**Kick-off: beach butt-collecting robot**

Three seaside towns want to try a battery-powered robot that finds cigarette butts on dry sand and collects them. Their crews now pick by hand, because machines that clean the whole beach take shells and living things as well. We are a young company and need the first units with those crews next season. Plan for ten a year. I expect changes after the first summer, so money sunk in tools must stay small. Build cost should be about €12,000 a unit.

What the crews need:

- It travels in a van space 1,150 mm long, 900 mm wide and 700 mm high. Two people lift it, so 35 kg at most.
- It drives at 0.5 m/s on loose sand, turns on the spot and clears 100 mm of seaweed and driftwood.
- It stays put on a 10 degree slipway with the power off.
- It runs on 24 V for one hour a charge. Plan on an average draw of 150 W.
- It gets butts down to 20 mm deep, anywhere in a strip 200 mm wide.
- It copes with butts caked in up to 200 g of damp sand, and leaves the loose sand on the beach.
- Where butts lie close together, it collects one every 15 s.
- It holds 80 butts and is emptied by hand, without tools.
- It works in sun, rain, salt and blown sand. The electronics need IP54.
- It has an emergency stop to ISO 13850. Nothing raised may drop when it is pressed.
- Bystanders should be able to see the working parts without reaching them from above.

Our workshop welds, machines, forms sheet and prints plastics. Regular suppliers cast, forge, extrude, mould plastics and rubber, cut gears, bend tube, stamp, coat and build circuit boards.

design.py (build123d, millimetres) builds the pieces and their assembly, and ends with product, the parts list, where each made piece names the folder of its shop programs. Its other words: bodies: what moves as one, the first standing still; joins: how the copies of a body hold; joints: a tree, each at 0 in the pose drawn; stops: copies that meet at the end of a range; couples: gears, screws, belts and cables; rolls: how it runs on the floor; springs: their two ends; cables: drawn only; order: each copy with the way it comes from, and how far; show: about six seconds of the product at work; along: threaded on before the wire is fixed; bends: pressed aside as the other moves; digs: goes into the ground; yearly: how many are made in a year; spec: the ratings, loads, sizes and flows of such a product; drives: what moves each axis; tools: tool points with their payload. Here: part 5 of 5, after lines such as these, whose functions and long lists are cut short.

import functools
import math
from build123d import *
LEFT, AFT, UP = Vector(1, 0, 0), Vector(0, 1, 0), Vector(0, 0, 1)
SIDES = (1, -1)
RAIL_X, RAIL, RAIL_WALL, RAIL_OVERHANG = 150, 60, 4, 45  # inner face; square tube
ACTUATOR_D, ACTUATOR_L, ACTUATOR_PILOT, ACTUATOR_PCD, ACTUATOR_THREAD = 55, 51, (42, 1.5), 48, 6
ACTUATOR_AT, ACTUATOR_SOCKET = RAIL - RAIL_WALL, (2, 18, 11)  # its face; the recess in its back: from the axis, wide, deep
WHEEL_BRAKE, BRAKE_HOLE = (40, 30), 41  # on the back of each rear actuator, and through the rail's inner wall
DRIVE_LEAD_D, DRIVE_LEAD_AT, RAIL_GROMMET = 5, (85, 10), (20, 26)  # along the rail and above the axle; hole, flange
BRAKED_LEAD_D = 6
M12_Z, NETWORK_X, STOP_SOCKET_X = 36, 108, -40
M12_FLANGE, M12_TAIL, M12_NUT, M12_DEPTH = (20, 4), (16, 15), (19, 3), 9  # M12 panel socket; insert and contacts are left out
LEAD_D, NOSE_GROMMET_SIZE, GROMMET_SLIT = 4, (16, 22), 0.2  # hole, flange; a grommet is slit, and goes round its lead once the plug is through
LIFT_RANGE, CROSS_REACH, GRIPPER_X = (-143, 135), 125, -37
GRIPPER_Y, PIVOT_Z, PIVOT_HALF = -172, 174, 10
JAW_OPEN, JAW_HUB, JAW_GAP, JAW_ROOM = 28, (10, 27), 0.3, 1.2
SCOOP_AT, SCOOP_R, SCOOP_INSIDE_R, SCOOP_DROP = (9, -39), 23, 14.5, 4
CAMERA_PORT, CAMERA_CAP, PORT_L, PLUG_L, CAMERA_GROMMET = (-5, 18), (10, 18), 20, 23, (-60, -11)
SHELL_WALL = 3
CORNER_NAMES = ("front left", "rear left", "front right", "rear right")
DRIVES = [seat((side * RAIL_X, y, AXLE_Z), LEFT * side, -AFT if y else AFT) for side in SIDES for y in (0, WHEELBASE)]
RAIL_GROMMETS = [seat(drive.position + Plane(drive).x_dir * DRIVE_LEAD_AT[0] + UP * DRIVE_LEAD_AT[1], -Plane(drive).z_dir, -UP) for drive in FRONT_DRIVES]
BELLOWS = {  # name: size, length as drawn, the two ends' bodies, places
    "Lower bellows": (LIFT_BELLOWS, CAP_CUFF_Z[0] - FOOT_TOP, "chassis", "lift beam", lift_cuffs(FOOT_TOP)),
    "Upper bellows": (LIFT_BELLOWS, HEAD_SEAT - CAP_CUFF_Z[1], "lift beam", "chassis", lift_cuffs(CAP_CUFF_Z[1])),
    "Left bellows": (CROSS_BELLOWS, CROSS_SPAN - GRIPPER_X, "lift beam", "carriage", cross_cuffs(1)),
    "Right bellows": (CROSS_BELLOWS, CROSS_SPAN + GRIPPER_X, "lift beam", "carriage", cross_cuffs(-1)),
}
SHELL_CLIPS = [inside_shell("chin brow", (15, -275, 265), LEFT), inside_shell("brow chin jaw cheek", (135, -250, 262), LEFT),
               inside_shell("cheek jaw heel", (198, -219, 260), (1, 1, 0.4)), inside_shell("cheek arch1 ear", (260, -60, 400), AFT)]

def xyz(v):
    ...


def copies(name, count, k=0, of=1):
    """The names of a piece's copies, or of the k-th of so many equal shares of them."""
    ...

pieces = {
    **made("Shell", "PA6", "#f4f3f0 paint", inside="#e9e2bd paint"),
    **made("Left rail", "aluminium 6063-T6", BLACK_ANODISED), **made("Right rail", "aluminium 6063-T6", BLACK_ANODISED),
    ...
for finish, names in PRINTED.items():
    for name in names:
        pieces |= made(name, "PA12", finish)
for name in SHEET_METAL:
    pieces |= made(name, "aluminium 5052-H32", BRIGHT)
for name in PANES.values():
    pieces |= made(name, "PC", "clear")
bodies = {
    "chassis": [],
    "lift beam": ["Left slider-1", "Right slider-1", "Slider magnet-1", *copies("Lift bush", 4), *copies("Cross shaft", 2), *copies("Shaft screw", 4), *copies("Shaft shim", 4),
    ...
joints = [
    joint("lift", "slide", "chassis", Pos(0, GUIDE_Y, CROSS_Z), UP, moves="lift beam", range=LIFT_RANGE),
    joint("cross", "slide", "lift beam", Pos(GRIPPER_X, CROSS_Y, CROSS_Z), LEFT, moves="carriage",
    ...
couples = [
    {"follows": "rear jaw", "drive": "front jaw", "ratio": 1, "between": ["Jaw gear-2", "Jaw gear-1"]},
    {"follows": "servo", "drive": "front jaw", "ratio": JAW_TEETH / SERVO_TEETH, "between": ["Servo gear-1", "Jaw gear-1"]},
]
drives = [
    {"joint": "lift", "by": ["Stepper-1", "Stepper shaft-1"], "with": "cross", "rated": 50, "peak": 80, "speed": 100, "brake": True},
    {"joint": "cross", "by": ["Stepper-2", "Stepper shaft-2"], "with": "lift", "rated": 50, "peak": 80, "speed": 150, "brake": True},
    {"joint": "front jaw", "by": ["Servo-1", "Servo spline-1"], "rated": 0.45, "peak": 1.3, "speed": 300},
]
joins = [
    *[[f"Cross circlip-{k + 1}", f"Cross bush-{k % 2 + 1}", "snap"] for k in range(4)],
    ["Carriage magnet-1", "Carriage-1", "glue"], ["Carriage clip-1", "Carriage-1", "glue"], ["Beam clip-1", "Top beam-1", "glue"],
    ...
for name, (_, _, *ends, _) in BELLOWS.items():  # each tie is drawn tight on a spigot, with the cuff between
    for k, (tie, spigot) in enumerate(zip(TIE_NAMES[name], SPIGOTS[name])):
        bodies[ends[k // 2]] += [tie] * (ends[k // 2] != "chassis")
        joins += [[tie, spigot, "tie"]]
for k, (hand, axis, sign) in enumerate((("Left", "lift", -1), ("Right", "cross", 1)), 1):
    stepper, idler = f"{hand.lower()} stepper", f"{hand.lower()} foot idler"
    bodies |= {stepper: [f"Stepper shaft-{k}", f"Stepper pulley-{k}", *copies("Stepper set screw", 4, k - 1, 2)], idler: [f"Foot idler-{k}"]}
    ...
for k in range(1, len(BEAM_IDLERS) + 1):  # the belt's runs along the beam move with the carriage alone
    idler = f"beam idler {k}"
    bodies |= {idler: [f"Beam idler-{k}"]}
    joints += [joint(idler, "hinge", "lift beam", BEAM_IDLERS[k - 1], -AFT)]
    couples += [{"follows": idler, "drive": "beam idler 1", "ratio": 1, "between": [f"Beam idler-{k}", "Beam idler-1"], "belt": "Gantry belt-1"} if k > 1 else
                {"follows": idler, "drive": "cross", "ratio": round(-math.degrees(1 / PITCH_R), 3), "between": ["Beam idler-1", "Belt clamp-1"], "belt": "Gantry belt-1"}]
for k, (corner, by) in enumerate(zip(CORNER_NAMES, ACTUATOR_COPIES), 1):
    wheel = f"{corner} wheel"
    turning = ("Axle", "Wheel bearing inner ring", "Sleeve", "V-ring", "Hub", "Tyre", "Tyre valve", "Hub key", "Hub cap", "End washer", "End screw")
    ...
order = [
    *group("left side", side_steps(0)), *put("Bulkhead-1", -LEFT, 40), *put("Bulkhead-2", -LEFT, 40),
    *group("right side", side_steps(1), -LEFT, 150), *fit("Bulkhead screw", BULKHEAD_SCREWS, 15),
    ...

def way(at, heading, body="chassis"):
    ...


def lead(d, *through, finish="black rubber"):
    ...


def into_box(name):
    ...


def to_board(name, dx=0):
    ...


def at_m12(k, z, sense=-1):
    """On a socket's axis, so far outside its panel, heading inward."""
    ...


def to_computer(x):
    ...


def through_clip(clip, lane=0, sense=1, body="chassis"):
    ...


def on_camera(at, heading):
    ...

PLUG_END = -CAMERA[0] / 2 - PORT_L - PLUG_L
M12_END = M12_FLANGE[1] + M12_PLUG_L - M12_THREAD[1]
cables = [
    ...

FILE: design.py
    lead(LEAD_D, on_camera((PLUG_END, *CAMERA_PORT), (-1, 0, 0)), on_camera((PLUG_END - 17, -19, 22), (0, -1, 0.2)), on_camera((PLUG_END + 3, -32, 22), (1, 0.2, -0.1)),
         *[on_camera((*CAMERA_GROMMET, z), (0, 0, -1)) for z in (3, -SHELL_WALL - 3)], on_camera((-35, -22, -24), (1, -0.3, 0)),
         *map(through_clip, SHELL_CLIPS[:3]), way((214, -180, 335), (0.2, 1, 0.8)), through_clip(SHELL_CLIPS[3]), way((160, 40, 285), (-1, 1, -1.2)), at_m12(0, M12_END), finish="#6ba23c plastic"),
    lead(4, at_m12(0, -M12_TAIL[1]), to_computer(NETWORK_X), finish="#6ba23c plastic"),
]
DRIVE_LEADS = {  # from the rail to the box, and inside it
    "front left": ([((110, 92, 190), (-1, 0.1, 0.5)), ((0, 110, 222), (-1, 0.2, 0))], ((-34, 205, 226), AFT)),
    "rear left": ([((128, 400, 170), (-0.2, -1, 0.6)), ((80, 350, 199), -LEFT), ((-45, 358, 199), -LEFT)], ((-52, 270, 224), (1, -1, 0))),
    "front right": ([((-118, 95, 192), (0.5, 0.4, 1))], ((-54, 195, 228), (1, 0.8, 0))),
    "rear right": ([((-132, 410, 165), (0, -1, 0.7)), ((-112, 372, 203), (0.8, -1, 0.7))], ((-58, 290, 226), (1, -0.3, 0))),
}
for k, (corner, drive) in enumerate(zip(CORNER_NAMES, DRIVES)):
    (outside, inside), along, braked, place = DRIVE_LEADS[corner], Plane(drive).x_dir, k % 2, RAIL_GROMMETS[k // 2]
    plug, inward = drive * Pos(ACTUATOR_SOCKET[0], 0, ACTUATOR_AT - ACTUATOR_L - WHEEL_BRAKE[1] * braked + ACTUATOR_SOCKET[2] / 2), Plane(place).z_dir
    in_rail = [] if braked else [way(place.position - along * 20 - inward * 26 - UP * 3, along), *[way(place * Pos(0, 0, z), inward) for z in (-RAIL_WALL - 2, 3)]]
    cables.append(lead(BRAKED_LEAD_D if braked else DRIVE_LEAD_D, way(plug, along), way(plug.position + along * ACTUATOR_D / 2, along), *in_rail,
                       *[way(*point) for point in outside], *into_box(corner), way(*inside), to_board(corner)))

product = {
    "name": "BeachBot cigarette-butt rover",
    "yearly": 10,
    "pieces": pieces, "bodies": bodies, "joins": joins, "joints": joints, "couples": couples, "drives": drives, "order": order,
    "stops": [{"joint": "lift", "at": LIFT_RANGE[0], "between": ["Left slider-1", "Foot buffer-1"]},
              {"joint": "lift", "at": LIFT_RANGE[1], "between": ["Left slider-1", "Head buffer-1"]},
              *[{"joint": "cross", "at": side * CROSS_REACH - GRIPPER_X, "between": ["Carriage-1", f"Slider buffer-{k}"]} for k, side in enumerate(SIDES, 1)]],
    "springs": [{"copy": f"{name}-{k}", "from": [start, xyz(place.position)], "to": [end, xyz((place * Pos(0, 0, length)).position)]}
                for name, (_, length, start, end, places) in BELLOWS.items() for k, place in enumerate(places, 1)],
    "bends": [["Gantry belt-1", copy] for name in ("Beam idler", "Beam idler bearing", "Beam idler screw") for copy in copies(name, 4)]
             + [["Gantry belt-1", "Carriage-1"]],
    "rolls": {"along": xyz(-AFT), "wheels": [[f"{corner} wheel", f"Tyre-{k}"] for k, corner in enumerate(CORNER_NAMES, 1)]},
    "tools": [{"on": "Jaw-1", "at": [GRIPPER_X, GRIPPER_Y, PIVOT_Z + SCOOP_AT[1] - SCOOP_R], "payload_kg": 0.2}],
    "digs": copies("Jaw", 2),
    "cables": cables,
    "show": [
        {"move": {"roll": 400, "cross": -30}, "seconds": 1.6},  # drives up to a butt and lines up over it
        {"move": {"front jaw": JAW_OPEN, "lift": -112}, "seconds": 1.3},
        {"move": {"front jaw": 0}, "seconds": 0.6},  # the combs sift the sand
        {"move": {"lift": LIFT_RANGE[1] - 1}, "seconds": 2.5},
        {"move": {"cross": CROSS_REACH - GRIPPER_X - 1}, "seconds": 1.3},
        {"move": {"front jaw": JAW_OPEN}, "seconds": 0.5},  # the butt drops into the bin
    ],
    "spec": {"grams": 30000,
             "volts": 24, "watts": 150, "run_hours": 1},
}
